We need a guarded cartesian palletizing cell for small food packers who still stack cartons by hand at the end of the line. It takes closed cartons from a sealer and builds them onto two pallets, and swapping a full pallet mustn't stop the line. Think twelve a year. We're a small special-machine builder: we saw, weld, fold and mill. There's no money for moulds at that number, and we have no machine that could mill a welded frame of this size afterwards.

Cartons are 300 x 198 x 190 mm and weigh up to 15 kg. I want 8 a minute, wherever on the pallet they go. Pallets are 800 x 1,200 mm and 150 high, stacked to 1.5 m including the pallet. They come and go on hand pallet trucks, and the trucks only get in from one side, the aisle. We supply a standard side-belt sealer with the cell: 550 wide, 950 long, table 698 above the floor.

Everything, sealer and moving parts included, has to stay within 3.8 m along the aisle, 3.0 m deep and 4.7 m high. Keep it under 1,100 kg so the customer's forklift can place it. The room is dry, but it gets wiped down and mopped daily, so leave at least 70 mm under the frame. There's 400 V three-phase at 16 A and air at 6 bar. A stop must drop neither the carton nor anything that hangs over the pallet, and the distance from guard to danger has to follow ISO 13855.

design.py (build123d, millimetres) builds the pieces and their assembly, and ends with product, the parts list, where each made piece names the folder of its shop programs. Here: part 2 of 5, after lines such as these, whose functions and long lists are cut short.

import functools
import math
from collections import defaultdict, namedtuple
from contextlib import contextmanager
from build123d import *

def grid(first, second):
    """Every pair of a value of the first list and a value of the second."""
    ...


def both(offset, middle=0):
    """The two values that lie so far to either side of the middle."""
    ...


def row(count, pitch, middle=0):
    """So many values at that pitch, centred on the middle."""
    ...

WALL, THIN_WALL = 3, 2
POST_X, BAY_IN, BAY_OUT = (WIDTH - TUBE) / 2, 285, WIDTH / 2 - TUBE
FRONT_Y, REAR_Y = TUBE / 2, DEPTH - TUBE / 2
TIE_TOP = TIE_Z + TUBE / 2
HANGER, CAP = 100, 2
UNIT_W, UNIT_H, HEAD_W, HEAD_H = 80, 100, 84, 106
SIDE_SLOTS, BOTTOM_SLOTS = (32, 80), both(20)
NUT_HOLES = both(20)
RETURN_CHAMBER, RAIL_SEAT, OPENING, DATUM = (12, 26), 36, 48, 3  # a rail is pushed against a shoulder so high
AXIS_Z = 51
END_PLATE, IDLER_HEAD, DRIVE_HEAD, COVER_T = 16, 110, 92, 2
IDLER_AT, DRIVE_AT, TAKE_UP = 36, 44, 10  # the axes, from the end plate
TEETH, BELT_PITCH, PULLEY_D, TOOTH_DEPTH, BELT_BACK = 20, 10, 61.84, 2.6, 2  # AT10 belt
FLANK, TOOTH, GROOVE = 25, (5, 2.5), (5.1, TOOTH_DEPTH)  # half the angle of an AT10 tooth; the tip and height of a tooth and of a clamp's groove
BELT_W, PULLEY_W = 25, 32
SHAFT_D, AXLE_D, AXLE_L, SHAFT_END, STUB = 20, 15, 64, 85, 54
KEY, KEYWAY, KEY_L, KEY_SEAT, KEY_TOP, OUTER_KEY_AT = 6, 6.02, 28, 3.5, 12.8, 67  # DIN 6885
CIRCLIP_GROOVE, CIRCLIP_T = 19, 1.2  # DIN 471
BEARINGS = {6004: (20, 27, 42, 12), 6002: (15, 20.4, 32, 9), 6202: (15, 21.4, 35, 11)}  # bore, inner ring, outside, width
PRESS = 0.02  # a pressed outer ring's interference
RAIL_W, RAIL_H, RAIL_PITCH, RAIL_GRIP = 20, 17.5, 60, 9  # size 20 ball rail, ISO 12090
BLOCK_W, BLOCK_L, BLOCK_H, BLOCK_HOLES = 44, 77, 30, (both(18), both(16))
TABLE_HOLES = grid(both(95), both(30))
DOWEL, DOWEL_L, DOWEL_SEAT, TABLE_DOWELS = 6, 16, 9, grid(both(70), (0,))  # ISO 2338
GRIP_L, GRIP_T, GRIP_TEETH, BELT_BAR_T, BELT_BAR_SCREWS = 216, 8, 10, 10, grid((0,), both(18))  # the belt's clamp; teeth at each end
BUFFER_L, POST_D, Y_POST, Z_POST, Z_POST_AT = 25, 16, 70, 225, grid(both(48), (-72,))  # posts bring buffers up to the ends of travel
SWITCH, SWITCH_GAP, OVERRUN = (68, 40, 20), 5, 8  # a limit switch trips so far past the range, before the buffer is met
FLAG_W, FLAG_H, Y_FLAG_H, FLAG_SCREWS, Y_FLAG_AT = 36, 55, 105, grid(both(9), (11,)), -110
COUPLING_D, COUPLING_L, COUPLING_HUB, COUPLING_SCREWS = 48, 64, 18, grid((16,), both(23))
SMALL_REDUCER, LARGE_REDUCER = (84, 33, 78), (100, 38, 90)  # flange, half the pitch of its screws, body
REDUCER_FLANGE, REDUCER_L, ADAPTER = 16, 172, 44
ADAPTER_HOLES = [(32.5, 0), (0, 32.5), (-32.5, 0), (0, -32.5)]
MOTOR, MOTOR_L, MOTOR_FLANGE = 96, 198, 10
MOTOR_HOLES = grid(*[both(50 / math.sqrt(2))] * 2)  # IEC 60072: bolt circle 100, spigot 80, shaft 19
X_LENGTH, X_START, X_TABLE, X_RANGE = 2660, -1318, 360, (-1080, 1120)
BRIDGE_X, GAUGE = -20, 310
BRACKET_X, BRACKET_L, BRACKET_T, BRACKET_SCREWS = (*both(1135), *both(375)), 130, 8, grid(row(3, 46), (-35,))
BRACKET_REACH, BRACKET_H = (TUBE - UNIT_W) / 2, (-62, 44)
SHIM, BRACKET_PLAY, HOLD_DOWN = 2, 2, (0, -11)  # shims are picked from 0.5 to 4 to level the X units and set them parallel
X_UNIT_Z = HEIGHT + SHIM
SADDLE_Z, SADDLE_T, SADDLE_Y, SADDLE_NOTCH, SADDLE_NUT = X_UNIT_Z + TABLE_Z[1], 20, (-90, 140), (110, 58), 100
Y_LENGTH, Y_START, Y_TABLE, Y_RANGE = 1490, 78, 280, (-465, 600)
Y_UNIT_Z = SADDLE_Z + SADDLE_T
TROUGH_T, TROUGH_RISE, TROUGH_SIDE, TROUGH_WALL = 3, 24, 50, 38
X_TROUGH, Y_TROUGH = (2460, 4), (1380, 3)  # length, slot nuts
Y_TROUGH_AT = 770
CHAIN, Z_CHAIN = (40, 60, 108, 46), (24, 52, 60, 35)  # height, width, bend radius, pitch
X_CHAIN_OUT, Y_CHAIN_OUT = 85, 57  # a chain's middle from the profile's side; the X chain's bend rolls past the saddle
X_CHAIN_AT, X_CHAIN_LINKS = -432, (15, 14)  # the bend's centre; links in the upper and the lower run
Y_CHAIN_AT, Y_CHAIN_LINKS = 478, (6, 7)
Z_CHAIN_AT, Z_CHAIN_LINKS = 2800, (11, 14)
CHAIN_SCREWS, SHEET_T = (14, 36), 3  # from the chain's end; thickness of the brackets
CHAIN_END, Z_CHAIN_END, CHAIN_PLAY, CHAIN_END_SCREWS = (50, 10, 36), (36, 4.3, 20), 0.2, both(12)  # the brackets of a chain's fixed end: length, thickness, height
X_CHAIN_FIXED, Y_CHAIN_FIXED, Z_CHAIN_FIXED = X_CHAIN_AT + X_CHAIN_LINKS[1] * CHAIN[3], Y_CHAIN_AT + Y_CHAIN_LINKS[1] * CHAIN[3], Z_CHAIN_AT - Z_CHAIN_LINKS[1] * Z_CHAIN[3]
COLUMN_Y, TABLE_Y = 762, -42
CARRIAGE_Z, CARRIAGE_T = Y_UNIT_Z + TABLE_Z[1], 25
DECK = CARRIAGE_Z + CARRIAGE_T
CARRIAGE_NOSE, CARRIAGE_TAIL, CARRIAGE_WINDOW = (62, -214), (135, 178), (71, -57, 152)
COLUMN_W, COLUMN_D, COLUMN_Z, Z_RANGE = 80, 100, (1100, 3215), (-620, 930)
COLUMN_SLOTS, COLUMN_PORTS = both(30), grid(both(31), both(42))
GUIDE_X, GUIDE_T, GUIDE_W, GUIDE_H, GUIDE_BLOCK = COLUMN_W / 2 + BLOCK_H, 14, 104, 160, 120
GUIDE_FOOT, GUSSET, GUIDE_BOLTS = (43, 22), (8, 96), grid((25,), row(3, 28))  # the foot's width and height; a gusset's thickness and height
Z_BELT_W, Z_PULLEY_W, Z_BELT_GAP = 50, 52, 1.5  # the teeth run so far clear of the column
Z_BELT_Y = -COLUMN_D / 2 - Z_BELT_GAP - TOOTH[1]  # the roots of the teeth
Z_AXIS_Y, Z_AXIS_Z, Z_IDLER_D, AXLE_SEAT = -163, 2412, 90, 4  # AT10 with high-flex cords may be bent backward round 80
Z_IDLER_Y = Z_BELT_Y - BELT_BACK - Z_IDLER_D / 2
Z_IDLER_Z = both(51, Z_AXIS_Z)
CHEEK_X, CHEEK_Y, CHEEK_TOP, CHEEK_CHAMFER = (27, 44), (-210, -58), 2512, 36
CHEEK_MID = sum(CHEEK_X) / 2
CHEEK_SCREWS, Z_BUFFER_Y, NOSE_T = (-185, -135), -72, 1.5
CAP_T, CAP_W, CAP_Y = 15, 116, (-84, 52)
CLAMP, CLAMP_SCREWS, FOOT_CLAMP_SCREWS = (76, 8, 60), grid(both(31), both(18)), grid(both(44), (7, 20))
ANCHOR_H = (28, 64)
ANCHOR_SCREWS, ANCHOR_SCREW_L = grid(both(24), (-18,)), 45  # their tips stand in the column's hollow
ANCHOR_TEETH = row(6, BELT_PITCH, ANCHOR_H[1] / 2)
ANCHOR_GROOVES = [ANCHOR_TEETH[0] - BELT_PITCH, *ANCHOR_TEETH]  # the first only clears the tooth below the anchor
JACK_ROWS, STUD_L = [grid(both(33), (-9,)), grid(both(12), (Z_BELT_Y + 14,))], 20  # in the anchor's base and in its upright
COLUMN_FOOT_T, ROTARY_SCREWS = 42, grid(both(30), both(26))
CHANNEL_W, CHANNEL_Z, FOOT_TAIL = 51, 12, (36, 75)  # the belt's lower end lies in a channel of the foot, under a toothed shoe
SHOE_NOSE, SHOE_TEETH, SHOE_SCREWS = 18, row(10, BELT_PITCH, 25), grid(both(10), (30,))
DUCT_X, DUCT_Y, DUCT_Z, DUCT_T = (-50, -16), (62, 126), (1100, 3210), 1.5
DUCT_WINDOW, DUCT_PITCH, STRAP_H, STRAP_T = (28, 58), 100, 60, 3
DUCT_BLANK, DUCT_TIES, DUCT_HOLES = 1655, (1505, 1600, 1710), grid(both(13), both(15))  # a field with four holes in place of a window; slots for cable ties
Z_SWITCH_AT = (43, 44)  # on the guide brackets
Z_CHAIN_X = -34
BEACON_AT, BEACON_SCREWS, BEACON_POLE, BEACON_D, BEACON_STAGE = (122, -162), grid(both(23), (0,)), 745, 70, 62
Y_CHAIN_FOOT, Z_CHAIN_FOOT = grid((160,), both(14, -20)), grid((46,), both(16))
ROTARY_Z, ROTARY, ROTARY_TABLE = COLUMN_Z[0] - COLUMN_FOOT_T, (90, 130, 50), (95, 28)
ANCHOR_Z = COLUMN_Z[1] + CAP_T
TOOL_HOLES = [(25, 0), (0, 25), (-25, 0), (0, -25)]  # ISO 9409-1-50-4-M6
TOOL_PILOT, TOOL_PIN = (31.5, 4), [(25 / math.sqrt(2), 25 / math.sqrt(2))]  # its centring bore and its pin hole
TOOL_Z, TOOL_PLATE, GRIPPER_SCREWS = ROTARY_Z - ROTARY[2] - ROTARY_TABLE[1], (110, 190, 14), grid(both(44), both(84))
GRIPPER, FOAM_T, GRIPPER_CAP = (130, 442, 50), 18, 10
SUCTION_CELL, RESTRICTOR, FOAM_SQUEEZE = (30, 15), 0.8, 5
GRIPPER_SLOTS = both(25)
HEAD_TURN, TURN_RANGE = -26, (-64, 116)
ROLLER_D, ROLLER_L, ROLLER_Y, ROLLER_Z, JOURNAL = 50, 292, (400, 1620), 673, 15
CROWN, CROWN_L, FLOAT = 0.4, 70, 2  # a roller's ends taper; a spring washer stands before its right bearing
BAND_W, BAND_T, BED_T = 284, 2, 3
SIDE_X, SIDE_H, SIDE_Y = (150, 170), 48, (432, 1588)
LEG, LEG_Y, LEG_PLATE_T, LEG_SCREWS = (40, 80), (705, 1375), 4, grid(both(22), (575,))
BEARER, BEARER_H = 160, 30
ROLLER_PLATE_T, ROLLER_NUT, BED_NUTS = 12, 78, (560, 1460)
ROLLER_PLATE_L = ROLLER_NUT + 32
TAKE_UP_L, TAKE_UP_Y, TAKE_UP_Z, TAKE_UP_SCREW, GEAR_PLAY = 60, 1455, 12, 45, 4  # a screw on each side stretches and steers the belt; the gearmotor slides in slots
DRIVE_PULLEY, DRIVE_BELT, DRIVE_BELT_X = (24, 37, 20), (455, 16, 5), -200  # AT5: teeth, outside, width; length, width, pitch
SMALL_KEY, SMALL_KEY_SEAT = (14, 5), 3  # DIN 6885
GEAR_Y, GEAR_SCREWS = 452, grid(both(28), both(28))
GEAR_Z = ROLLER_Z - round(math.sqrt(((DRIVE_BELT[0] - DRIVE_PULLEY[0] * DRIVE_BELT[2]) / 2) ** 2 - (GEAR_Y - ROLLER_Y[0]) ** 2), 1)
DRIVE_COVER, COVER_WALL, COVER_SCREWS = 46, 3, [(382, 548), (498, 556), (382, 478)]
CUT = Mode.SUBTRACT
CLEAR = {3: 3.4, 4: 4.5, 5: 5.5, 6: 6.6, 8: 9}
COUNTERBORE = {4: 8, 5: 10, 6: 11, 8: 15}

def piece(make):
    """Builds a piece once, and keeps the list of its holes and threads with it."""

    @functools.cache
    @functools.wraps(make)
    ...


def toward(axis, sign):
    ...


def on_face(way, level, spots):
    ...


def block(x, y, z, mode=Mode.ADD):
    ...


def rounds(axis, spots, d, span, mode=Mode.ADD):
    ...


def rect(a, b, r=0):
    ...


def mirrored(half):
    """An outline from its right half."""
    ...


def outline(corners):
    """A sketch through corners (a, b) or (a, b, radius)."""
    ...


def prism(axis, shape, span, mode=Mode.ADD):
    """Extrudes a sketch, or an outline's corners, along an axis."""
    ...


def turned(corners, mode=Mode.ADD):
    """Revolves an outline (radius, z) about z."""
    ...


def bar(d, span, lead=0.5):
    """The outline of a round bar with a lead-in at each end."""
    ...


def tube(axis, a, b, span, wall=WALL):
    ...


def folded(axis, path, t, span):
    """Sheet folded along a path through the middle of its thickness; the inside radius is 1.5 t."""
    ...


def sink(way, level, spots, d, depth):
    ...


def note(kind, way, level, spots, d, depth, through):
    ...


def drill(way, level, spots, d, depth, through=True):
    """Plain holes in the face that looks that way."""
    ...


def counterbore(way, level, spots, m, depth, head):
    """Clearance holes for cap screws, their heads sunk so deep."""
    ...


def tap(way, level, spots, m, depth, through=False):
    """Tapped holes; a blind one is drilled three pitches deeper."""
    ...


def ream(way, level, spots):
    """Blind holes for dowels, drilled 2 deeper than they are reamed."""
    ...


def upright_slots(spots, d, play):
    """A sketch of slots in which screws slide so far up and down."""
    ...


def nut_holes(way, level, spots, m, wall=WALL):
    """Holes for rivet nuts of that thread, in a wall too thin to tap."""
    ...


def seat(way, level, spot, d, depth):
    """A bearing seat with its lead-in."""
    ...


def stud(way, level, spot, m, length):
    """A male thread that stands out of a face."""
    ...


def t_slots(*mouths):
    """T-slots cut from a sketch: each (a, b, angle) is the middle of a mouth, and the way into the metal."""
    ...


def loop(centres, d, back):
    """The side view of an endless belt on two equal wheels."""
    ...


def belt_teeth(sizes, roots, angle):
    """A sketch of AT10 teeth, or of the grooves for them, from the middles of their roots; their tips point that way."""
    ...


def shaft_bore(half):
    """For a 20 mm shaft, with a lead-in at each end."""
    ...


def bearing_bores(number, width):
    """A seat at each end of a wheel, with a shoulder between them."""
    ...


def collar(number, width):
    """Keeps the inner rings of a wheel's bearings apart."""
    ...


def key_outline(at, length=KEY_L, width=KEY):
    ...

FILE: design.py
def shaft(span, housing, keys):
    """A pulley shaft with a circlip groove outside each bearing."""
    with BuildPart() as p:
        turned(bar(SHAFT_D, span, 1))
        for side in (-1, 1):
            turned(rect((CIRCLIP_GROOVE / 2, SHAFT_D), (side * housing / 2, side * (housing / 2 + CIRCLIP_T + 0.1))), CUT)
        for at in keys:
            prism("X", key_outline(at), (SHAFT_D / 2 - KEY_SEAT, SHAFT_D), CUT)
    return p.part


@piece
def make_drive_shaft():
    return shaft(both(SHAFT_END), HEAD_W, (0, OUTER_KEY_AT))


@piece
def make_follower_shaft():
    return shaft((-STUB, SHAFT_END), HEAD_W, (0,))


@piece
def make_z_shaft():
    return shaft((-STUB, SHAFT_END + CHEEK_X[1] - HEAD_W / 2), 2 * CHEEK_X[1], (0, OUTER_KEY_AT + CHEEK_X[1] - HEAD_W / 2))


def ring(outside, bore, length):
    with BuildPart() as p:
        turned(rect((bore / 2, outside / 2), (0, length)))
    return p.part


@piece
def make_pulley_spacer():
    return ring(26, SHAFT_D + 0.1, (HEAD_W - PULLEY_W) / 2 - BEARINGS[6004][3])


@piece
def make_z_pulley_spacer():
    return ring(26, SHAFT_D + 0.1, CHEEK_X[1] - Z_PULLEY_W / 2 - BEARINGS[6004][3])


def link(distance):
    with BuildPart() as p:
        turned(bar(SHAFT_D, both(distance / 2 - SHAFT_END - 1), 0.25))
    return p.part


@piece
def make_x_link_shaft():
    return link(REAR_Y - FRONT_Y)


@piece
def make_y_link_shaft():
    return link(GAUGE)


@piece
def make_coupling():
    """Two slit hubs and a bellows: a pair of them lets a link shaft lie out of line with its units"""
    r, end, root = COUPLING_D / 2, COUPLING_L / 2, COUPLING_L / 2 - COUPLING_HUB
    folds = [(r - 5 + 4 * (k % 2), z) for k, z in enumerate(row(9, (root - 4) / 4))]
    with BuildPart() as p:
        turned(bar(COUPLING_D, (root - 4, end), 1))
        turned(bar(COUPLING_D, (-end, 4 - root), 1))
        turned([*folds, *[(a - 1, z) for a, z in reversed(folds)]])
        shaft_bore(end)
        rounds("Z", [(0, 0)], SHAFT_D + 4, both(root), CUT)
        for side in (-1, 1):
            block((0, r), both(0.75), (side * root, side * end), CUT)
            block((0, r), both(r), (side * (root - 1), side * root), CUT)
        counterbore("+Y", r, COUPLING_SCREWS, 6, r, r - 8)
        tap("+Y", -0.75, COUPLING_SCREWS, 6, r, True)
    return p.part


def unit_belt(length):
    """Its teeth are left off, and it is drawn endless through its clamp"""
    with BuildPart() as p:
        prism("Y", loop([(-END_PLATE - IDLER_AT, AXIS_Z), (length + END_PLATE + DRIVE_AT, AXIS_Z)], PULLEY_D, BELT_BACK), both(BELT_W / 2))
    return p.part


@piece
def make_x_belt():
    return unit_belt(X_LENGTH)


@piece
def make_y_belt():
    return unit_belt(Y_LENGTH)


@piece
def make_buffer():
    with BuildPart() as p:
        turned([(0, 0), (10, 0), (8, BUFFER_L, 3), (0, BUFFER_L)])
        stud("-Z", 0, (0, 0), 6, 10)
    return p.part


@piece
def make_y_buffer_post():
    with BuildPart() as p:
        tapped_bar(POST_D, Y_POST / 2)
    return p.part


@piece
def make_z_buffer_post():
    with BuildPart() as p:
        tapped_bar(POST_D, Z_POST / 2)
    return p.part


@piece
def make_limit_switch():
    """Senses through its outer face"""
    long, wide, high = SWITCH
    with BuildPart() as p:
        prism("Z", rect(both(long / 2), both(wide / 2), 3), (0, high))
        counterbore("+Z", high, grid(NUT_HOLES, (0,)), 5, high, high - 5)
    return p.part


def flag(high):
    """Hangs from a saddle or the carriage in front of the switches; y runs out from the profile's side"""
    y = SWITCH[2] + SWITCH_GAP + SHEET_T / 2
    with BuildPart() as p:
        folded("X", [(2, -SHEET_T / 2), (y, -SHEET_T / 2), (y, -high)], SHEET_T, both(FLAG_W / 2))
        drill("+Z", 0, FLAG_SCREWS, CLEAR[5], SHEET_T)
    return p.part


@piece
def make_switch_flag():
    return flag(FLAG_H)


@piece
def make_y_switch_flag():
    return flag(Y_FLAG_H)


BRACKET_SLOTS = [(x, z - SHIM) for x, z in BRACKET_SCREWS]


@piece
def make_unit_bracket():
    """Screwed to the unit's lower slot, drawn down onto its shim, and then screwed to the beam's inner face through slots."""
    reach, (low, high) = BRACKET_REACH - SHIM, BRACKET_H
    with BuildPart() as p:
        prism("X", [(0, low), (BRACKET_T, low), (BRACKET_T, high), (-reach, high), (-reach, 0), (0, 0)], both(BRACKET_L / 2))
        prism("Y", upright_slots(BRACKET_SLOTS, CLEAR[6], BRACKET_PLAY), (0, BRACKET_T), CUT)
        counterbore("+Y", BRACKET_T, grid(NUT_HOLES, SIDE_SLOTS[:1]), 5, BRACKET_T + reach, BRACKET_T + BRACKET_REACH - 13)
        drill("+Z", high, [HOLD_DOWN], CLEAR[6], high)
    return p.part


@piece
def make_level_shim():
    """Lies on the beam, under the unit and its bracket"""
    with BuildPart() as p:
        prism("Z", rect(both(BRACKET_L / 2), (-BRACKET_REACH - UNIT_W, -2), 2), (-SHIM, 0))
        drill("+Z", 0, [HOLD_DOWN], CLEAR[6], SHIM)
    return p.part


@piece
def make_side_shim():
    """Stands between the unit and its bracket"""
    with BuildPart() as p:
        prism("Y", rect(both(BRACKET_L / 2), (4, BRACKET_H[1]), 2), (-BRACKET_REACH, SHIM - BRACKET_REACH))
        drill("+Y", SHIM - BRACKET_REACH, grid(NUT_HOLES, SIDE_SLOTS[:1]), CLEAR[5], SHIM)
    return p.part


# ---- Servo drives: z runs from the mounting face away from the pulley
@piece
def make_reducer(sizes):
    flange, pitch, body = sizes
    with BuildPart() as p:
        prism("Z", rect(both(flange / 2), both(flange / 2), 8), (0, REDUCER_FLANGE))
        rounds("Z", [(0, 0)], body, (REDUCER_FLANGE, REDUCER_L - ADAPTER))
        turned([(0, 0), (22, 0), (22, 3.9), (26, 3.9), (26, 90.1), (20, 90.1), (20, 94.9), (25, 94.9), (25, 110.1), (20.1, 110.1), (20.1, REDUCER_L), (0, REDUCER_L)], CUT)
        drill("+Z", REDUCER_FLANGE, grid(both(pitch), both(pitch)), CLEAR[6], REDUCER_FLANGE)
        tap("+Z", REDUCER_L - ADAPTER, ADAPTER_HOLES, 5, 14)
    return p.part


@piece
def make_motor_adapter():
    with BuildPart() as p:
        prism("Z", rect(both(MOTOR / 2), both(MOTOR / 2), 5), (REDUCER_L - ADAPTER, REDUCER_L))
        rounds("Z", [(0, 0)], 52, (0, REDUCER_L), CUT)
        sink("+Z", REDUCER_L, [(0, 0)], 80, 4)
        counterbore("+Z", REDUCER_L - 4, ADAPTER_HOLES, 5, ADAPTER - 4, ADAPTER - 19)
        tap("+Z", REDUCER_L, MOTOR_HOLES, 6, 14)
    return p.part


def keyed_bore(d, span):
    rounds("Z", [(0, 0)], d + 0.02, span, CUT)
    block((0, d / 2 + KEY_TOP - SHAFT_D / 2), both(KEYWAY / 2), span, CUT)


@piece
def make_reducer_output():
    """The planet carrier with its hollow shaft."""
    with BuildPart() as p:
        rounds("Z", [(0, 0)], 51.9, (4, 90))
        keyed_bore(SHAFT_D, (4, SHAFT_END - HEAD_W / 2 + 1))
        sink("+Z", 90, [(0, 0)], 20.4, 30.2)
    return p.part


@piece
def make_reducer_input():
    """The sun gear with its hub."""
    with BuildPart() as p:
        turned([(0, 60), (10, 60), (10, 95), (24.9, 95), (24.9, 110), (20, 110), (20, REDUCER_L - 6), (0, REDUCER_L - 6)])
        keyed_bore(19, (REDUCER_L - 41, REDUCER_L))
    return p.part


@piece
def make_servo():
    """Flange, housing with corner flutes and seams, brake and encoder cap, and two angled plugs on +y."""
    half = MOTOR / 2
    with BuildPart() as p:
        prism("Z", rect(both(half), both(half), 6), (0, MOTOR_L))
        prism("Z", rect(both(half - 6), both(half - 6), 24), (MOTOR_L, MOTOR_L + 12))
        for x, y in grid((-1, 1), (-1, 1)):
            prism("Z", rect((x * 28, x * 60), (y * 28, y * 60), 7), (MOTOR_FLANGE, MOTOR_L + 12), CUT)
        for side in (-1, 1):
            prism("X", rect(both(24), (70, 170), 4), (side * half, side * (half + 2)))
        for z, side in grid((48, 174), (-1, 1)):
            block(both(half), (side * (half - 1), side * half), both(0.5, z), CUT)
            block((side * (half - 1), side * half), both(half), both(0.5, z), CUT)
        turned([(0, MOTOR_L + 12), (39, MOTOR_L + 12), (37, MOTOR_L + 48, 5), (0, MOTOR_L + 48)])
        rounds("Z", [(0, 0)], 79.98, (-3, 0))
        prism("Y", rect(both(14), (MOTOR_L - 32, MOTOR_L - 2), 5), (half - 8, half + 44))
        rounds("Z", [(0, half + 31)], 26, (MOTOR_L - 105, MOTOR_L - 32))
        rounds("Y", [(0, MOTOR_L + 28)], 20, (30, half + 14))
        rounds("Z", [(0, half + 4)], 17, (MOTOR_L + 28, MOTOR_L + 62))
        turned([(0, -3), (10.1, -3), (10.1, 20), (27, 20), (27, 150), (10.1, 150), (10.1, MOTOR_L + 20), (0, MOTOR_L + 20)], CUT)
        drill("+Z", MOTOR_FLANGE, MOTOR_HOLES, CLEAR[6], MOTOR_FLANGE)
    return p.part


@piece
def make_servo_rotor():
    with BuildPart() as p:
        turned([(0, -40), (8.5, -40), (9.5, -39), (9.5, -3), (10, -3), (10, 20.5), (26.5, 20.5), (26.5, 149.5), (10, 149.5), (10, MOTOR_L + 19), (0, MOTOR_L + 19)])
        prism("X", key_outline(-22), (6, 12))
    return p.part


# ======================================================================== bridge
def saddle_screws():
    return [(x + a, SADDLE_NUT + b) for x in both(GAUGE / 2) for a, b in grid(BOTTOM_SLOTS, NUT_HOLES)]


@piece
def make_saddle():
    """y runs from the X unit's middle into the cell; the notch lets the column come up to the beam."""
    half, (notch, root) = (GAUGE + UNIT_W) / 2, SADDLE_NOTCH
    with BuildPart() as p:
        prism("Z", mirrored([(half, SADDLE_Y[0], 3), (half, SADDLE_Y[1], 3), (notch, SADDLE_Y[1], 3), (notch, root, 12)]), (0, SADDLE_T))
        counterbore("+Z", SADDLE_T, TABLE_HOLES, 6, SADDLE_T, 7)
        counterbore("-Z", 0, saddle_screws(), 5, SADDLE_T, 7)
        drill("+Z", SADDLE_T, BELT_BAR_SCREWS, CLEAR[6], SADDLE_T)
        ream("-Z", 0, TABLE_DOWELS)
        tap("-Z", 0, [(x, -UNIT_W / 2 - y) for x, y in FLAG_SCREWS], 5, 11)
    return p.part


def trough_nuts(length, count):
    return row(count, (length - 120) / (count - 1))


def chain_ends(out, fixed):
    """Where the two brackets of a chain's fixed end stand in its trough."""
    return grid((fixed,), both((CHAIN[1] + CHAIN_END[1]) / 2 + CHAIN_PLAY, out))


def chain_end_screws(out, fixed):
    return [(x + a, y) for x, y in chain_ends(out, fixed) for a in CHAIN_END_SCREWS]


def trough(length, count, out, fixed):
    """Carries an energy chain's lower run and holds its fixed end; y runs out from the profile's side, z up from the slot."""
    with BuildPart() as p:
        folded("X", [(TROUGH_T / 2, -14), (TROUGH_T / 2, TROUGH_RISE), (out + TROUGH_SIDE, TROUGH_RISE), (out + TROUGH_SIDE, TROUGH_RISE + TROUGH_WALL)], TROUGH_T, both(length / 2))
        drill("+Y", TROUGH_T, [(x + a, 0) for x in trough_nuts(length, count) for a in NUT_HOLES], CLEAR[5], TROUGH_T)
        drill("-Z", TROUGH_RISE - TROUGH_T / 2, chain_end_screws(out, fixed), CLEAR[5], TROUGH_T)
    return p.part


X_FIXED_END, Y_FIXED_END = (X_CHAIN_OUT, X_CHAIN_FIXED), (Y_CHAIN_OUT, Y_TROUGH_AT - Y_CHAIN_FIXED)


@piece
def make_x_trough():
    return trough(*X_TROUGH, *X_FIXED_END)


@piece
def make_y_trough():
    return trough(*Y_TROUGH, *Y_FIXED_END)


def chain(sizes, links):
    """An energy chain: its bend is centred on the origin, its runs go toward +x."""
    high, wide, radius, pitch = sizes
    turns = round(math.pi * radius / pitch)
    pins = [*[(k * pitch, radius) for k in range(links[0], 0, -1)],
            *[(-radius * math.sin(math.pi * k / turns), radius * math.cos(math.pi * k / turns)) for k in range(turns + 1)],
            *[(k * pitch, -radius) for k in range(1, links[1] + 1)]]
    middles = [Location(((a[0] + b[0]) / 2, (a[1] + b[1]) / 2, 0), math.degrees(math.atan2(b[1] - a[1], b[0] - a[0]))) for a, b in zip(pins, pins[1:])]
    end = links[0] * pitch
    with BuildSketch() as cheeks:
        with Locations(*middles):
            Rectangle(pitch - 4, high)
        with Locations(*pins):
            Circle(high / 2 - 3)
    with BuildSketch() as bars:
        with Locations(*middles[1:]):
            with Locations(*grid((0,), both(high / 2 - 1.5))):
                Rectangle(pitch * 0.4, 3)
        with Locations((end - pitch / 2 - 4, radius - high / 2 + 1.5)):
            Rectangle(pitch + 4, 3)
    with BuildSketch() as seam:  # where a link's round end laps over the next
        with Locations((-pitch / 2, 0)):
            Circle(high / 2 + 4)
            Circle(high / 2 + 2.5, mode=CUT)
        Rectangle(pitch, high + 2, mode=Mode.INTERSECT)
    with BuildSketch() as seams:
        with Locations(*middles):
            add(seam.sketch)
    with BuildPart() as p:
        for side in (-1, 1):
            prism("Y", cheeks.sketch, (side * (wide / 2 - 4), side * wide / 2))
            prism("Y", seams.sketch, (side * (wide / 2 - 1), side * wide / 2), CUT)
        prism("Y", bars.sketch, both(wide / 2 - 4))
        drill("+Z", radius - high / 2 + 3, [(end - x, 0) for x in CHAIN_SCREWS], CLEAR[5], 3)
    return p.part


@piece
def make_x_chain():
    return chain(CHAIN, X_CHAIN_LINKS)


@piece
def make_y_chain():
    return chain(CHAIN, Y_CHAIN_LINKS)


@piece
def make_z_chain():
    return chain(Z_CHAIN, Z_CHAIN_LINKS)


@piece
def make_chain_end():
    """Stands on the trough's floor. The pivot that snaps into the chain's last link is left off"""
    long, t, high = CHAIN_END
    with BuildPart() as p:
        prism("Y", [(-long / 2, 0), (long / 2, 0), (long / 2, high, 16), (-long / 2, high, 16)], both(t / 2))
        tap("-Z", 0, grid(CHAIN_END_SCREWS, (0,)), 5, 10)
    return p.part


@piece
def make_z_chain_end():
    """Its studs go through a flange of the duct. The pivot that snaps into the chain's last link is left off"""
    long, t, high = Z_CHAIN_END
    with BuildPart() as p:
        prism("Z", rect(both(long / 2), both(high / 2), 6), (-t, 0))
        for x in CHAIN_END_SCREWS:
            stud("+Z", 0, (x, 0), 4, 8)
    return p.part


def chain_height(slot):
    """The height of a chain's bend over the underside of the unit that carries its trough."""
    return slot + TROUGH_RISE + TROUGH_T / 2 + 0.5 + CHAIN[0] / 2 + CHAIN[2]


X_CHAIN_CENTRE = (X_CHAIN_AT, REAR_Y + UNIT_W / 2 + X_CHAIN_OUT, X_UNIT_Z + chain_height(SIDE_SLOTS[0]))
Y_CHAIN_CENTRE = (BRIDGE_X + (GAUGE + UNIT_W) / 2 + Y_CHAIN_OUT, Y_CHAIN_AT, Y_UNIT_Z + chain_height(SIDE_SLOTS[1]))
Z_CHAIN_CENTRE = (BRIDGE_X + Z_CHAIN_X + Z_CHAIN[2], COLUMN_Y + sum(DUCT_Y) / 2, Z_CHAIN_AT)
X_BRACKET_AT = (BRIDGE_X + (GAUGE + UNIT_W) / 2, Y_START + Y_LENGTH - 34, Y_UNIT_Z + SIDE_SLOTS[1])


@piece
def make_x_chain_bracket():
    """On the right Y unit's upper slot"""
    top = X_CHAIN_CENTRE[2] + CHAIN[2] - CHAIN[0] / 2 - X_BRACKET_AT[2]
    end = X_CHAIN_AT + X_CHAIN_LINKS[0] * CHAIN[3] - X_BRACKET_AT[0]
    with BuildPart() as p:
        folded("Y", [(SHEET_T / 2, -14), (SHEET_T / 2, top - SHEET_T / 2), (end, top - SHEET_T / 2)], SHEET_T, both(32))
        block((14, end), (32, X_CHAIN_CENTRE[1] - X_BRACKET_AT[1] + CHAIN[1] / 2), (top - SHEET_T, top))
        drill("+X", SHEET_T, grid(NUT_HOLES, (0,)), CLEAR[5], SHEET_T)
        drill("+Z", top, [(end - x, X_CHAIN_CENTRE[1] - X_BRACKET_AT[1]) for x in CHAIN_SCREWS], CLEAR[5], SHEET_T)
    return p.part


@piece
def make_y_chain_bracket():
    """From the column's axis and the carriage's top face."""
    top = Y_CHAIN_CENTRE[2] + CHAIN[2] - CHAIN[0] / 2 - DECK
    x, end = Y_CHAIN_CENTRE[0] - BRIDGE_X, Y_CHAIN_AT + Y_CHAIN_LINKS[0] * CHAIN[3] - COLUMN_Y
    with BuildPart() as p:
        folded("Y", [(146, SHEET_T / 2), (190, SHEET_T / 2), (190, top - SHEET_T / 2), (x + CHAIN[1] / 2, top - SHEET_T / 2)], SHEET_T, (end - 50, end + 16))
        drill("+Z", SHEET_T, Y_CHAIN_FOOT, CLEAR[5], SHEET_T)
        drill("+Z", top, [(x, end - y) for y in CHAIN_SCREWS], CLEAR[5], SHEET_T)
    return p.part


Z_BRACKET_X = Z_CHAIN_X + 2 * Z_CHAIN[2] - Z_CHAIN[0] / 2


@piece
def make_z_chain_bracket():
    """From its outer face and the carriage's top face"""
    end = Z_CHAIN_AT - Z_CHAIN_LINKS[0] * Z_CHAIN[3] - DECK
    with BuildPart() as p:
        folded("Y", [(58, SHEET_T / 2), (-SHEET_T / 2, SHEET_T / 2), (-SHEET_T / 2, end + 50)], SHEET_T, both(Z_CHAIN[1] / 2))
        drill("+Z", SHEET_T, Z_CHAIN_FOOT, CLEAR[5], SHEET_T)
        drill("+X", 0, [(0, end + z) for z in CHAIN_SCREWS], CLEAR[5], SHEET_T)
    return p.part


# ======================================================================== carriage
def carriage_screws():
    return [(x + b, TABLE_Y + a) for x in both(GAUGE / 2) for a, b in TABLE_HOLES]


def carriage_dowels():
    return [(x + b, TABLE_Y + a) for x in both(GAUGE / 2) for a, b in TABLE_DOWELS]


def guide_bolts():
    return [(side * (GUIDE_X + x), y) for side in (-1, 1) for x, y in GUIDE_BOLTS]


@piece
def make_carriage_plate():
    half, (front, back) = (GAUGE + UNIT_W) / 2, both(Y_TABLE / 2, TABLE_Y)
    (nose, nose_y), (tail, tail_y), (wide, near, far) = CARRIAGE_NOSE, CARRIAGE_TAIL, CARRIAGE_WINDOW
    with BuildPart() as p:
        prism("Z", mirrored([(nose, nose_y, 3), (nose + 14, front, 12), (half, front, 3), (half, back, 3), (tail, back, 12), (tail, tail_y, 8)]), (0, CARRIAGE_T))
        prism("Z", mirrored([(CHEEK_X[0] + 1, Z_IDLER_Y - Z_IDLER_D / 2 - 4, 9), (CHEEK_X[0] + 1, near), (wide, near, 9), (wide, far, 9)]), (0, CARRIAGE_T), CUT)
        counterbore("+Z", CARRIAGE_T, carriage_screws(), 6, CARRIAGE_T, 7)
        drill("+Z", CARRIAGE_T, guide_bolts(), CLEAR[8], CARRIAGE_T)
        drill("+Z", CARRIAGE_T, [(x + b, TABLE_Y + a) for x in both(GAUGE / 2) for a, b in BELT_BAR_SCREWS], CLEAR[6], CARRIAGE_T)
        ream("-Z", 0, carriage_dowels())
        tap("-Z", 0, [((UNIT_W - GAUGE) / 2 + b, Y_FLAG_AT + a) for a, b in FLAG_SCREWS], 5, 11)
        tap("-Z", 0, Z_POST_AT, 6, 12)
        counterbore("-Z", 0, grid(both(CHEEK_MID), CHEEK_SCREWS), 6, CARRIAGE_T, 7)
        tap("+Z", CARRIAGE_T, [*Y_CHAIN_FOOT, *[(Z_BRACKET_X + x, sum(DUCT_Y) / 2 + y) for x, y in Z_CHAIN_FOOT], *[(BEACON_AT[0] + x, BEACON_AT[1] + y) for x, y in BEACON_SCREWS]], 5, 12)
    return p.part


def guide_screws():
    return [(b, GUIDE_BLOCK + a) for a, b in grid(*BLOCK_HOLES)]


def guide_side():
    return outline([(0, 0), (GUIDE_FOOT[0], 0), GUIDE_FOOT, (GUIDE_T, GUSSET[1], 20), (GUIDE_T, GUIDE_H), (0, GUIDE_H)])


def guide_pocket():
    return outline(rect(both(GUIDE_W / 2 - GUSSET[0]), (GUIDE_FOOT[1], GUIDE_H + 20), 8.5))

@piece
def make_guide_bracket():
    """Holds one of the column's ball blocks, above or below the carriage plate; a gusset stands on each edge.
    The peak of X puts 176 N m on its foot, which is 3.3 kN on each M8 bolt"""
    with BuildPart() as p:
        prism("Y", guide_side(), both(GUIDE_W / 2))
        prism("X", guide_pocket(), (GUIDE_T, GUIDE_FOOT[0]), CUT)
        counterbore("+X", GUIDE_T, guide_screws(), 5, GUIDE_T, 4)
        drill("-Z", 0, GUIDE_BOLTS, CLEAR[8], GUIDE_FOOT[1])
        tap("-X", 0, grid(both(Z_SWITCH_AT[0]), both(NUT_HOLES[1], Z_SWITCH_AT[1])), 5, 9)
    return p.part


def cheek(side):
    """A side of the Z drive's housing."""
    (front, back), (inner, outer), (_, _, outside, width) = CHEEK_Y, CHEEK_X, BEARINGS[6004]
    way, level, axis = toward("X", side), side * outer, (Z_AXIS_Y, Z_AXIS_Z)
    with BuildPart() as p:
        prism("X", [(front, DECK), (back, DECK), (back, CHEEK_TOP, 3), (front + CHEEK_CHAMFER, CHEEK_TOP, 4), (front, CHEEK_TOP - CHEEK_CHAMFER, 4)], (side * inner, level))
        sink(way, level, [axis], outside - 6, outer - inner)
        seat(way, level, axis, outside - PRESS, width)
        counterbore(way, level, grid((Z_IDLER_Y,), Z_IDLER_Z), 6, outer - inner, 7)
        sink(toward("X", -side), side * inner, grid((Z_IDLER_Y,), Z_IDLER_Z), BEARINGS[6202][0], AXLE_SEAT)
        note("counterbore", toward("X", -side), side * inner, grid((Z_IDLER_Y,), Z_IDLER_Z), BEARINGS[6202][0], AXLE_SEAT, False)
        if side < 0:
            tap(way, level, grid(both(LARGE_REDUCER[1], Z_AXIS_Y), both(LARGE_REDUCER[1], Z_AXIS_Z)), 6, outer - inner, True)
        tap("-Z", DECK, grid((side * CHEEK_MID,), CHEEK_SCREWS), 6, 14)
        tap("+Z", CHEEK_TOP, [(side * CHEEK_MID, Z_BUFFER_Y)], 6, 12)
        tap("-Y", front, [(side * CHEEK_MID, Z_AXIS_Z)], 4, 9)
    return p.part


@piece
def make_left_cheek():
    return cheek(-1)


@piece
def make_right_cheek():
    return cheek(1)


@piece
def make_nose_cover():
    half, lean = NOSE_T / 2, NOSE_T / 2 * math.tan(math.pi / 8)
    front, top = CHEEK_Y[0] - half, CHEEK_TOP + half
    with BuildPart() as p:
        folded("X", [(front, DECK + 2), (front, CHEEK_TOP - CHEEK_CHAMFER + lean), (CHEEK_Y[0] + CHEEK_CHAMFER - lean, top), (Z_BUFFER_Y - 14, top)], NOSE_T, both(CHEEK_X[1]))
        drill("-Y", front - half, grid(both(CHEEK_MID), (Z_AXIS_Z,)), CLEAR[4], NOSE_T)
    return p.part


@piece
def make_z_idler():
    with BuildPart() as p:
        turned(bar(Z_IDLER_D, both(Z_PULLEY_W / 2)))
        bearing_bores(6202, Z_PULLEY_W)
    return p.part


def tapped_bar(d, half, m=6):
    turned(bar(d, both(half)))
    for side in (-1, 1):
        tap(toward("Z", side), side * half, [(0, 0)], m, 2 * m + 3)


@piece
def make_z_idler_axle():
    with BuildPart() as p:
        collar(6202, Z_PULLEY_W)
        tapped_bar(BEARINGS[6202][0], CHEEK_X[0] + AXLE_SEAT)
    return p.part


SHOE_Z = CHANNEL_Z + BELT_BACK  # the roots of the teeth under the shoe


@piece
def make_z_belt():
    """The belt from its anchor down the column and round the shoe, drawn through past the idlers; the teeth on the shoe's nose are left off"""
    back, root, bend = Z_BELT_Y - BELT_BACK, ROTARY_Z + SHOE_Z, SHOE_NOSE + TOOTH[1]
    top, last = ANCHOR_Z + ANCHOR_H[1], ANCHOR_Z + ANCHOR_TEETH[-1]
    upright = [last - k * BELT_PITCH for k in range(int((last - root - bend) // BELT_PITCH))]
    with BuildPart() as p:
        prism("X", [(back, top), (back, root - BELT_BACK, bend + BELT_BACK), (FOOT_TAIL[1], root - BELT_BACK), (FOOT_TAIL[1], root), (Z_BELT_Y, root, bend), (Z_BELT_Y, top)], both(Z_BELT_W / 2))
        prism("X", belt_teeth(TOOTH, grid((Z_BELT_Y,), upright), 0), both(Z_BELT_W / 2))
        prism("X", belt_teeth(TOOTH, grid(SHOE_TEETH, (root,)), 90), both(Z_BELT_W / 2))
    return p.part


@piece
def make_z_belt_loop():
    """The same belt where it leaves the column, round the idlers and the drive pulley; drawn as a piece of its own, without teeth"""
    idler_r, pulley_r = (Z_IDLER_D + BELT_BACK) / 2, (PULLEY_D + BELT_BACK) / 2
    apart, clear = Vector(Z_IDLER_Y - Z_AXIS_Y, Z_IDLER_Z[1] - Z_AXIS_Z), 20
    leave = math.degrees(math.atan2(apart.Y, apart.X) + math.acos((idler_r + pulley_r) / apart.length))
    with BuildSketch() as band:
        with BuildLine():
            wrap = CenterArc((Z_AXIS_Y, Z_AXIS_Z), pulley_r, leave, 360 - 2 * leave)
            for z, way, end in zip(Z_IDLER_Z, (1, -1), (wrap @ 1, wrap @ 0)):
                Line(end, CenterArc((Z_IDLER_Y, z), idler_r, way * (180 - leave), way * (leave + clear - 180)) @ 0)
        trace(line_width=BELT_BACK)
    with BuildPart() as p:
        prism("X", band.sketch, both(Z_BELT_W / 2))
    return p.part


@piece
def make_beacon_stand():
    """Foot, pole, terminal base, and the rings between the lenses."""
    r, base = BEACON_D / 2, BEACON_POLE + 72
    with BuildPart() as p:
        prism("Z", rect(both(30), both(19), 8), (0, 5))
        turned([(0, 5), (13, 5), (13, BEACON_POLE), (r - 2, BEACON_POLE + 2, 4), (r - 2, base - 18), (r, base - 18), (r, base), (0, base)])
        turned([(0, 20), (13, 20), (17, 26), (16, 56), (0, 56)])
        rounds("Z", [(0, 0)], 30, (base, base + 3 * BEACON_STAGE))
        for k in (1, 2, 3):
            turned(bar(BEACON_D, (base + k * BEACON_STAGE - 18, base + k * BEACON_STAGE), 1.5))
        rounds("Z", [(0, 0)], 16, (0, BEACON_POLE), CUT)
        rounds("Y", [(0, 14)], 8, (0, 20), CUT)
        drill("+Z", 5, BEACON_SCREWS, CLEAR[5], 5)
    return p.part


@piece
def make_beacon_lens():
    return ring(BEACON_D - 4, BEACON_D - 9, BEACON_STAGE - 18)


# ======================================================================== column and head
def column_section():
    with BuildSketch() as section:
        RectangleRounded(COLUMN_W, COLUMN_D, 3)
        add(outline(mirrored([(24, -44, 2), (24, -37, 2), (29, -34, 2), (29, 34, 2), (24, 37, 2), (24, 44, 2)])), mode=CUT)
        t_slots(*[(side * COLUMN_W / 2, y, 90 + side * 90) for side, y in grid((-1, 1), (*COLUMN_SLOTS, 0))])  # the middle ones lie under the rails
        with Locations(*grid(both((COLUMN_W + DATUM) / 2), (-RAIL_W / 2 - 2,))):  # the rails' shoulders
            Rectangle(DATUM, 4)
        with Locations(*grid(both(33), both(COLUMN_D / 2))):  # the lines beside the belt
            Circle(1, mode=CUT)
        with Locations(*COLUMN_PORTS):
            Circle(2.5, mode=CUT)
    return section.sketch


@piece
def make_column():
    low, high = COLUMN_Z
    with BuildPart() as p:
        prism("Z", column_section(), COLUMN_Z)
        tap("-Z", low, COLUMN_PORTS, 6, 20)
        tap("+Z", high, COLUMN_PORTS, 6, 20)
    return p.part


@piece
def make_top_plate():
    with BuildPart() as p:
        prism("Z", rect(both(CAP_W / 2), CAP_Y, 5), (0, CAP_T))
        prism("Z", rect(both(Z_BELT_W / 2 + 5), both(5, Z_BELT_Y - 1), 4.5), (0, CAP_T), CUT)
        counterbore("+Z", CAP_T, COLUMN_PORTS, 6, CAP_T, 7)
        tap("+Z", CAP_T, ANCHOR_SCREWS, 6, CAP_T, True)
    return p.part


def anchor_plans():
    """The anchor's base and its upright, seen from above."""
    return [outline(mirrored([(half, Z_BELT_Y), (half, back, 3)])) for half, back in ((42, 0), (CLAMP[0] / 2, Z_BELT_Y + 24))]


@piece
def make_belt_anchor():
    """Stands on the top plate. Four set screws, reached from above, jack it up by as much as 11 to tension the belt; its two cap screws, between their rows, then lock it.
    Six teeth hold 2.2 kN; this end bears the pretension of 0.8 kN, and none of the column's weight. It is drawn before it is jacked up"""
    (low, high), face = ANCHOR_H, Z_BELT_Y + TOOTH_DEPTH
    with BuildPart() as p:
        for plan, span in zip(anchor_plans(), ((0, low), (low, high))):
            prism("Z", plan, span)
        for side in (-1, 1):
            block((side * Z_BELT_W / 2, side * CAP_W / 2), (Z_BELT_Y, face), (0, high), CUT)
        prism("X", belt_teeth(GROOVE, grid((Z_BELT_Y,), ANCHOR_GROOVES), 0), both(Z_BELT_W / 2), CUT)
        counterbore("+Z", low, ANCHOR_SCREWS, 6, low, 7)
        for top, spots in zip(ANCHOR_H, JACK_ROWS):
            drill("+Z", top, spots, CLEAR[6], top - STUD_L, False)
            tap("-Z", 0, spots, 6, STUD_L + 2)
        tap("-Y", face, [(x, high / 2 + z) for x, z in CLAMP_SCREWS], 5, 14)
    return p.part


@piece
def make_belt_clamp():
    """Its two pads seat beside the belt and the anchor's teeth."""
    w, t, h = CLAMP
    with BuildPart() as p:
        block(both(w / 2), (-t - BELT_BACK, TOOTH_DEPTH), both(h / 2))
        block(both(CHANNEL_W / 2), (-BELT_BACK, TOOTH_DEPTH), both(h / 2), CUT)
        drill("-Y", -t - BELT_BACK, CLAMP_SCREWS, CLEAR[5], t + BELT_BACK + TOOTH_DEPTH)
    return p.part


@piece
def make_column_foot():
    """Carries the head; the floor of its channel keeps the belt's lower end in the shoe's teeth."""
    half, front, (tail, end) = CAP_W / 2, Z_BELT_Y - BELT_BACK, FOOT_TAIL
    with BuildPart() as p:
        prism("Z", mirrored([(half, front, 5), (half, CAP_Y[1], 5), (tail, CAP_Y[1], 9), (tail, end, 5)]), (0, COLUMN_FOOT_T))
        block(both(CHANNEL_W / 2), (front, end), (CHANNEL_Z, COLUMN_FOOT_T), CUT)
        counterbore("-Z", 0, COLUMN_PORTS, 6, COLUMN_FOOT_T, 7)
        tap("-Z", 0, ROTARY_SCREWS, 6, 14)
        tap("-Y", front, FOOT_CLAMP_SCREWS, 5, 14)
        counterbore("+X", half, SHOE_SCREWS, 5, half - CHANNEL_W / 2, half - CHANNEL_W / 2 - 15)
    return p.part


SHOE_GROOVES = [SHOE_TEETH[0] - BELT_PITCH, *SHOE_TEETH]  # the first is open toward the nose


def shoe_side():
    """The side view of the shoe before its grooves are cut."""
    front, floor, step, end = Z_BELT_Y + TOOTH[1], SHOE_Z + TOOTH_DEPTH, SHOE_GROOVES[0] + GROOVE[0] / 2, FOOT_TAIL[1]
    return outline([(front, COLUMN_FOOT_T), (front, floor, SHOE_NOSE), (step, floor), (step, SHOE_Z), (end, SHOE_Z), (end, COLUMN_FOOT_T)])


@piece
def make_belt_shoe():
    """The column stands on it, and the belt runs round its nose and under it.
    Ten teeth hold 3.7 kN, at 73.5 N a tooth and cm, against 1.3 kN at work and the 1.8 kN to which the drive is limited"""
    half = CHANNEL_W / 2 - 0.02
    with BuildPart() as p:
        prism("X", shoe_side(), both(half))
        prism("X", belt_teeth(GROOVE, grid(SHOE_GROOVES, (SHOE_Z,)), 90), both(half), CUT)
        tap("+X", half, SHOE_SCREWS, 5, 12)
    return p.part


@piece
def make_foot_clamp():
    """Keeps the belt on the shoe's nose; its flange meets the buffers at the top of the stroke."""
    t, flange, top = CLAMP[1], CAP_Y[0] - Z_BELT_Y + BELT_BACK, COLUMN_FOOT_T
    with BuildPart() as p:
        prism("X", [(0, 0), (0, top), (flange, top), (flange, top - CAP_T), (-t, top - CAP_T), (-t, 0)], both(CAP_W / 2))
        drill("-Y", -t, FOOT_CLAMP_SCREWS, CLEAR[5], t)
    return p.part


@piece
def make_duct():
    """Guides the Z chain, holds its end, and carries its lines on down to the head."""
    (web, lip), (near, far), (low, high), half = DUCT_X, DUCT_Y, DUCT_Z, DUCT_T / 2
    with BuildSketch() as windows:
        with Locations(*[((near + far) / 2, z) for z in row(21, DUCT_PITCH, (low + high) / 2) if z != DUCT_BLANK]):
            RectangleRounded(*DUCT_WINDOW, 6)
        with Locations(*grid(((near + far) / 2,), DUCT_TIES)):
            SlotOverall(DUCT_WINDOW[0], 6)
    with BuildPart() as p:
        folded("Z", [(lip, near + half), (web + half, near + half), (web + half, far - half), (lip, far - half)], DUCT_T, DUCT_Z)
        prism("X", windows.sketch, (web, web + DUCT_T), CUT)
        drill("-X", web, [((near + far) / 2 + y, DUCT_BLANK + z) for y, z in DUCT_HOLES], CLEAR[4], DUCT_T)
        for way, y in zip(("-Y", "+Y"), DUCT_Y):
            drill(way, y, grid((Z_CHAIN_X,), [Z_CHAIN_FIXED + z for z in CHAIN_END_SCREWS]), CLEAR[4], DUCT_T)
    return p.part


@piece
def make_duct_strap():
    """Reaches round the back of the column; it also trips a limit switch at each end of the stroke"""
    x, y = COLUMN_W / 2 + STRAP_T / 2, DUCT_Y[0] - STRAP_T / 2
    with BuildPart() as p:
        folded("Z", [(x, COLUMN_SLOTS[1] - 7), (x, y), (DUCT_X[0] + 12, y)], STRAP_T, both(STRAP_H / 2))
        drill("+X", x + STRAP_T / 2, grid(COLUMN_SLOTS[1:], NUT_HOLES), CLEAR[5], STRAP_T)
    return p.part


@piece
def make_rotary_actuator():
    """Twin-rack body with position switches in its side slots, and two shock absorbers and two air ports at its rear; z = 0 is its top."""
    w, d, h = ROTARY
    with BuildPart() as p:
        prism("Y", rect(both(w / 2), (-h, 0), 5), both(d / 2))
        for side, z in grid((-1, 1), (-16, -32)):
            block((side * (w / 2 - 3), side * w / 2), both(d / 2), both(2, z), CUT)
        rounds("Y", grid(both(26), (-20,)), 16, (d / 2, d / 2 + 62))
        rounds("Y", grid(both(26), (-20,)), 22, (d / 2, d / 2 + 8))
        rounds("Y", grid(both(8), (-38,)), 11, (d / 2, d / 2 + 18))
        rounds("Y", grid(both(22), (-h / 2,)), 32, (-d / 2 - 3, -d / 2))
        sink("-Z", -h, [(0, 0)], 40, h - 8)
        counterbore("-Z", -h, ROTARY_SCREWS, 6, h, 12)
    return p.part


@piece
def make_rotary_table():
    (d, h), top = ROTARY_TABLE, -ROTARY[2]
    with BuildPart() as p:
        turned([(0, top - h), (d / 2 - 1, top - h), (d / 2, top - h + 1), (d / 2, top - 3), (19.95, top - 3), (19.95, -9), (0, -9)])
        rounds("Z", [(x * math.cos(a) - y * math.sin(a), x * math.sin(a) + y * math.cos(a)) for x, y in ROTARY_SCREWS for a in [math.radians(-HEAD_TURN)]], 11, (top - h, top - 3), CUT)
        tap("-Z", top - h, TOOL_HOLES, 6, 12)
        seat("-Z", top - h, (0, 0), TOOL_PILOT[0], TOOL_PILOT[1] + 2)
        ream("-Z", top - h, TOOL_PIN)
    return p.part


@piece
def make_tool_plate():
    """A pilot centres it on the rotary table, and a diamond pin clocks it."""
    w, d, t = TOOL_PLATE
    with BuildPart() as p:
        prism("Z", rect(both(w / 2), both(d / 2), 10), (-t, 0))
        rounds("Z", [(0, 0)], TOOL_PILOT[0] - 0.03, (0, TOOL_PILOT[1]))
        ream("+Z", 0, TOOL_PIN)
        counterbore("-Z", -t, TOOL_HOLES, 6, t, 7)
        counterbore("+Z", 0, GRIPPER_SCREWS, 5, t, 6)
    return p.part


def gripper_outline():
    w, _, h = GRIPPER
    inner, outer = both(3, GRIPPER_SLOTS[1])
    return mirrored([(w / 2, -h, 3), (w / 2, -8, 2), (w / 2 - 8, 0, 2), (outer, 0), (outer, -4), (inner, -4), (inner, 0)])


def suction_holes():
    return grid(row(5, 22), row(11, 36))


@piece
def make_gripper_body():
    """An extruded vacuum chamber with the ejector's tube inside, and a flow restrictor for each cell; z = 0 is its top."""
    w, length, h = GRIPPER
    span = both(length / 2 - GRIPPER_CAP)
    with BuildPart() as p:
        prism("Y", gripper_outline(), span)
        prism("Y", rect(both(w / 2 - 9), (-h + 4, -14), 4), span, CUT)
        rounds("Y", [(0, -24)], 28, span)
        rounds("Y", [(0, -24)], 20, span, CUT)
        rounds("Z", [(0, 0)], 10, (-40, -24), CUT)
        for side in (-1, 1):
            block((side * (w / 2 - 4), side * w / 2), span, both(3, -h / 2), CUT)
        rounds("Z", suction_holes(), RESTRICTOR, (-h, -h + 4), CUT)
        tap("+Z", 0, GRIPPER_SCREWS, 5, 9)
    return p.part


@piece
def make_gripper_cap():
    w, length, h = GRIPPER
    with BuildPart() as p:
        prism("Y", gripper_outline(), (-length / 2, GRIPPER_CAP - length / 2))
        sink("-Y", -length / 2, grid(both(w / 2 - 8), (-12, -h + 8)), 10, 4)
    return p.part


@piece
def make_gripper_cap_screw():
    with BuildPart() as p:
        turned([(0, 0), (4.5, 0), (4.5, 5, 1), (0, 5)])
        socket(4, 5, 3)
    return p.part


@piece
def make_gripper_foam():
    """A carton covers 35 cells: 560 N at 0.4 bar of vacuum, against 190 N for 15 kg speeding up.
    The other 20 leak 100 l/min through their restrictors, of the 160 that the ejector draws at that vacuum."""
    w, length, h = GRIPPER
    with BuildSketch() as pad:
        RectangleRounded(w - 4, length - 4, 4)
        with Locations(*suction_holes()):
            SlotOverall(*SUCTION_CELL, rotation=90, mode=CUT)
    with BuildPart() as p:
        prism("Z", pad.sketch, (-h - FOAM_T, -h))
    return p.part


@piece
def make_vacuum_gauge():
    y = 36 - GRIPPER[1] / 2
    with BuildPart() as p:
        rounds("Z", [(0, y)], 14, (0, 12))
        rounds("Y", [(0, 27)], 42, (y - 12, y + 12))
        sink("-Y", y - 12, [(0, 27)], 36, 3)
        with Locations(Plane((0, y - 9, 27), x_dir=(0, 0, 1), z_dir=(0, -1, 0))):
            with PolarLocations(15, 11, -135, 270, endpoint=True):
                Box(4, 0.8, 1, mode=CUT)
        prism("Y", [(-11, 38), (4, 21), (6, 23)], (y - 10, y - 9))
    return p.part


@piece
def make_gripper_valves():
    """Suction and blow-off valves with the air inlet."""
    with BuildPart() as p:
        prism("Z", rect((-52, 14), (130, 200), 4), (0, 24))
        rounds("Y", [(-30, 12)], 14, (200, 222))
    return p.part


@piece
def make_vacuum_switch():
    w = GRIPPER[0] / 2
    with BuildPart() as p:
        prism("X", rect((-10, 40), (-34, -9), 3), (-w - 16, -w))
        rounds("Y", [(-w - 8, -14)], 9, (40, 62))
    return p.part


# ======================================================================== conveyor
LEG_FOOT, LEG_TOP = TIE_TOP + BEARER_H, ROLLER_Z - 34


@piece
def make_conveyor_bearer():
    half, top = (BEARER - SHEET_T) / 2, BEARER_H - SHEET_T / 2
    with BuildPart() as p:
        folded("X", [(-half, 0), (-half, top), (half, top), (half, 0)], SHEET_T, both(BAY_IN))
    return p.part


@piece
def make_conveyor_leg():
    with BuildPart() as p:
        tube("Z", *LEG, (LEG_FOOT, LEG_TOP))
        nut_holes("+X", LEG[0] / 2, LEG_SCREWS, 6)
    return p.part


@piece
def make_leg_cap():
    """Closes a leg's top"""
    with BuildPart() as p:
        prism("Z", rect(both(LEG[0] / 2), both(LEG[1] / 2), 2 * WALL), (0, CAP))
    return p.part


@piece
def make_leg_plate():
    with BuildPart() as p:
        prism("X", rect(both(LEG[1] / 2), (558, ROLLER_Z + 22), 4), (0, LEG_PLATE_T))
        drill("+X", LEG_PLATE_T, LEG_SCREWS, CLEAR[6], LEG_PLATE_T)
        drill("+X", LEG_PLATE_T, grid(NUT_HOLES, (ROLLER_Z,)), CLEAR[5], LEG_PLATE_T)
    return p.part


def side_section():
    half = (SIDE_X[1] - SIDE_X[0]) / 2
    with BuildSketch() as section:
        RectangleRounded(2 * half, SIDE_H, 2)
        t_slots((half, 0, 180), (-half, 0, 0))
        with Locations(*grid((0,), both(15))):
            RectangleRounded(13, 11, 2, mode=CUT)
    return section.sketch


@piece
def make_conveyor_side():
    with BuildPart() as p:
        prism("Y", side_section(), SIDE_Y)
    return p.part


@piece
def make_slider_bed():
    half, top = SIDE_X[0] - BED_T / 2, (ROLLER_D - BED_T) / 2
    with BuildPart() as p:
        folded("Y", [(-half, -12), (-half, top), (half, top), (half, -12)], BED_T, SIDE_Y)
        for side in (-1, 1):
            drill(toward("X", side), side * SIDE_X[0], [(y + a, 0) for y in BED_NUTS for a in NUT_HOLES], CLEAR[5], BED_T)
    return p.part


def roller_outline(end, seat_at):
    """From a roller's crown to the end of a journal, whose shoulder lies at seat_at."""
    r, body = ROLLER_D / 2, ROLLER_L / 2
    return [(r, body - CROWN_L), (r - CROWN, body - 1), (r - CROWN - 1, body), (9.5, body), (9.5, seat_at), (JOURNAL / 2, seat_at), (JOURNAL / 2, end - 0.5), (JOURNAL / 2 - 0.5, end), (0, end)]


JOURNAL_END, DRIVE_END = SIDE_X[1] + BEARINGS[6002][3], -DRIVE_BELT_X + DRIVE_PULLEY[2] / 2 + 1
SHOULDERS = (SIDE_X[1] - FLOAT, SIDE_X[1])  # at the spring washer, and at the bearing that locates the roller
SMALL_KEY_TOP = JOURNAL / 2 - SMALL_KEY_SEAT + SMALL_KEY[1]


def roller(end):
    turned([(r, -z) for r, z in reversed(roller_outline(JOURNAL_END, SHOULDERS[0]))] + roller_outline(end, SHOULDERS[1]))


@piece
def make_idler_roller():
    with BuildPart() as p:
        roller(JOURNAL_END)
    return p.part


@piece
def make_drive_roller():
    with BuildPart() as p:
        roller(DRIVE_END)
        prism("X", key_outline(-DRIVE_BELT_X, *SMALL_KEY), (JOURNAL / 2 - SMALL_KEY_SEAT, JOURNAL), CUT)
    return p.part


@piece
def make_spring_washer():
    """Four disc springs, face to face: they take up what the width of the bed and its sides strays, and press the roller to its left bearing"""
    t, inner, outer, h = 0.3, JOURNAL / 2 + 0.15, 13, (FLOAT + 0.3) / 4
    with BuildPart() as p:
        turned([(inner, 0), (inner + t, 0), (outer, h - t), (outer, h + t), (inner + t, 2 * h), (outer, 3 * h - t), (outer, 3 * h + t), (inner + t, 4 * h),
                (inner, 4 * h), (inner, 4 * h - t), (outer - t, 3 * h), (inner, 2 * h + t), (inner, 2 * h - t), (outer - t, h), (inner, t)])
    return p.part


def roller_seat():
    _, _, outside, width = BEARINGS[6002]
    sink("-X", 0, [(0, 0)], outside - 6, ROLLER_PLATE_T)
    seat("-X", 0, (0, 0), outside, width)


@piece
def make_roller_plate():
    with BuildPart() as p:
        prism("X", [(-SIDE_H / 2, -SIDE_H / 2, 20), (ROLLER_PLATE_L, -SIDE_H / 2, 3), (ROLLER_PLATE_L, SIDE_H / 2, 3), (-SIDE_H / 2, SIDE_H / 2, 20)], (0, ROLLER_PLATE_T))
        roller_seat()
        counterbore("+X", ROLLER_PLATE_T, grid(both(20, ROLLER_NUT), (0,)), 5, ROLLER_PLATE_T, 7)
    return p.part


@piece
def make_take_up_block():
    """Its screw is backed out against the idler's plate to stretch and steer the belt, and locked by a nut"""
    half, screw = TAKE_UP_L / 2, [(ROLLER_PLATE_T / 2, TAKE_UP_Z)]
    with BuildPart() as p:
        prism("X", rect(both(half), both(SIDE_H / 2 - 4), 3), (0, ROLLER_PLATE_T))
        counterbore("+X", ROLLER_PLATE_T, grid(NUT_HOLES, (0,)), 5, ROLLER_PLATE_T, 7)
        drill("-Y", -half, screw, CLEAR[6], TAKE_UP_L - 18, False)
        tap("+Y", half, screw, 6, 20)
    return p.part


def from_roller(y, z):
    """Where a point lies on the drive plate, which looks to the left."""
    return (ROLLER_Y[0] - y, z - ROLLER_Z)


def drive_outline(inset=0):
    front, back, top, bottom = 30 - inset, -112 + inset, 24 - inset, -214 + inset
    return [(front, top, 10 - inset), (back, top, 10 - inset), (back, -135, 30), (back + 26, bottom, 12 - inset), (front, bottom, 12 - inset)]


def gear_screws():
    return [from_roller(GEAR_Y + a, GEAR_Z + b) for a, b in GEAR_SCREWS]


@piece
def make_drive_plate():
    """Holds the drive roller's bearing, and the gearmotor in slots that tension its belt"""
    with BuildPart() as p:
        prism("X", drive_outline(), (0, ROLLER_PLATE_T))
        roller_seat()
        counterbore("+X", ROLLER_PLATE_T, grid(both(20, -ROLLER_NUT), (0,)), 5, ROLLER_PLATE_T, 7)
        drill("-X", 0, [from_roller(GEAR_Y, GEAR_Z)], 25, ROLLER_PLATE_T)
        prism("X", upright_slots(gear_screws(), CLEAR[6], GEAR_PLAY), (0, ROLLER_PLATE_T), CUT)
        prism("X", upright_slots(gear_screws(), COUNTERBORE[6], GEAR_PLAY), (ROLLER_PLATE_T - 7, ROLLER_PLATE_T), CUT)
        tap("+X", ROLLER_PLATE_T, [from_roller(*spot) for spot in COVER_SCREWS], 5, ROLLER_PLATE_T, True)
    return p.part


@piece
def make_drive_cover():
    spots, hub = [from_roller(*spot) for spot in COVER_SCREWS], from_roller(GEAR_Y, GEAR_Z)
    with BuildPart() as p:
        prism("X", drive_outline(), (0, DRIVE_COVER))
        fillet(p.faces().sort_by(Axis.X)[-1].edges(), 7)
        with Locations(*on_face("+X", DRIVE_COVER, [hub])):
            Cone(42, 30, 8, align=(Align.CENTER, Align.CENTER, Align.MIN))
        sink("+X", DRIVE_COVER + 8, [hub], 34, 2)
        prism("X", drive_outline(COVER_WALL), (0, DRIVE_COVER - COVER_WALL - 1), CUT)
        for (y, z), way in zip(spots, (1, -1, 1)):
            prism("X", rect((y - way * 10, y + way * 10), both(10, z), 4), (0, DRIVE_COVER - COVER_WALL))
            prism("X", rect((y - way * 6.5, y + way * 30), both(6.5, z), 6), (6, DRIVE_COVER + 8), CUT)
        drill("+X", 6, spots, CLEAR[5], 6)
    return p.part


@piece
def make_gearmotor():
    """Flange, worm gearbox and finned motor with its fan cover and terminal box; x runs in from the drive plate."""
    axis = (95, -30)
    with BuildPart() as p:
        prism("X", rect(both(37), both(37), 10), (0, 14))
        rounds("X", [(0, 0)], 54, (14, 66))
        rounds("X", [(0, 0)], 84, (66, 124))
        rounds("Z", [axis], 50, (-52, 36))
        prism("Z", rect(both(27, axis[0]), both(27, axis[1]), 8), (36, 58))
        for d, span in ((84, (-62, -50)), (104, (-90, -62)), (96, (-186, -90)), (122, (-238, -186))):
            rounds("Z", [axis], d, span)
        with Locations((*axis, -138)):
            with PolarLocations(52, 24):
                Box(14, 3, 96)
        prism("X", rect(both(36, axis[1]), (-172, -100), 6), (axis[0] + 44, axis[0] + 92))
        rounds("X", [(0, 0)], 25.1, (0, 110), CUT)
        tap("-X", 0, GEAR_SCREWS, 6, 10)
    return p.part
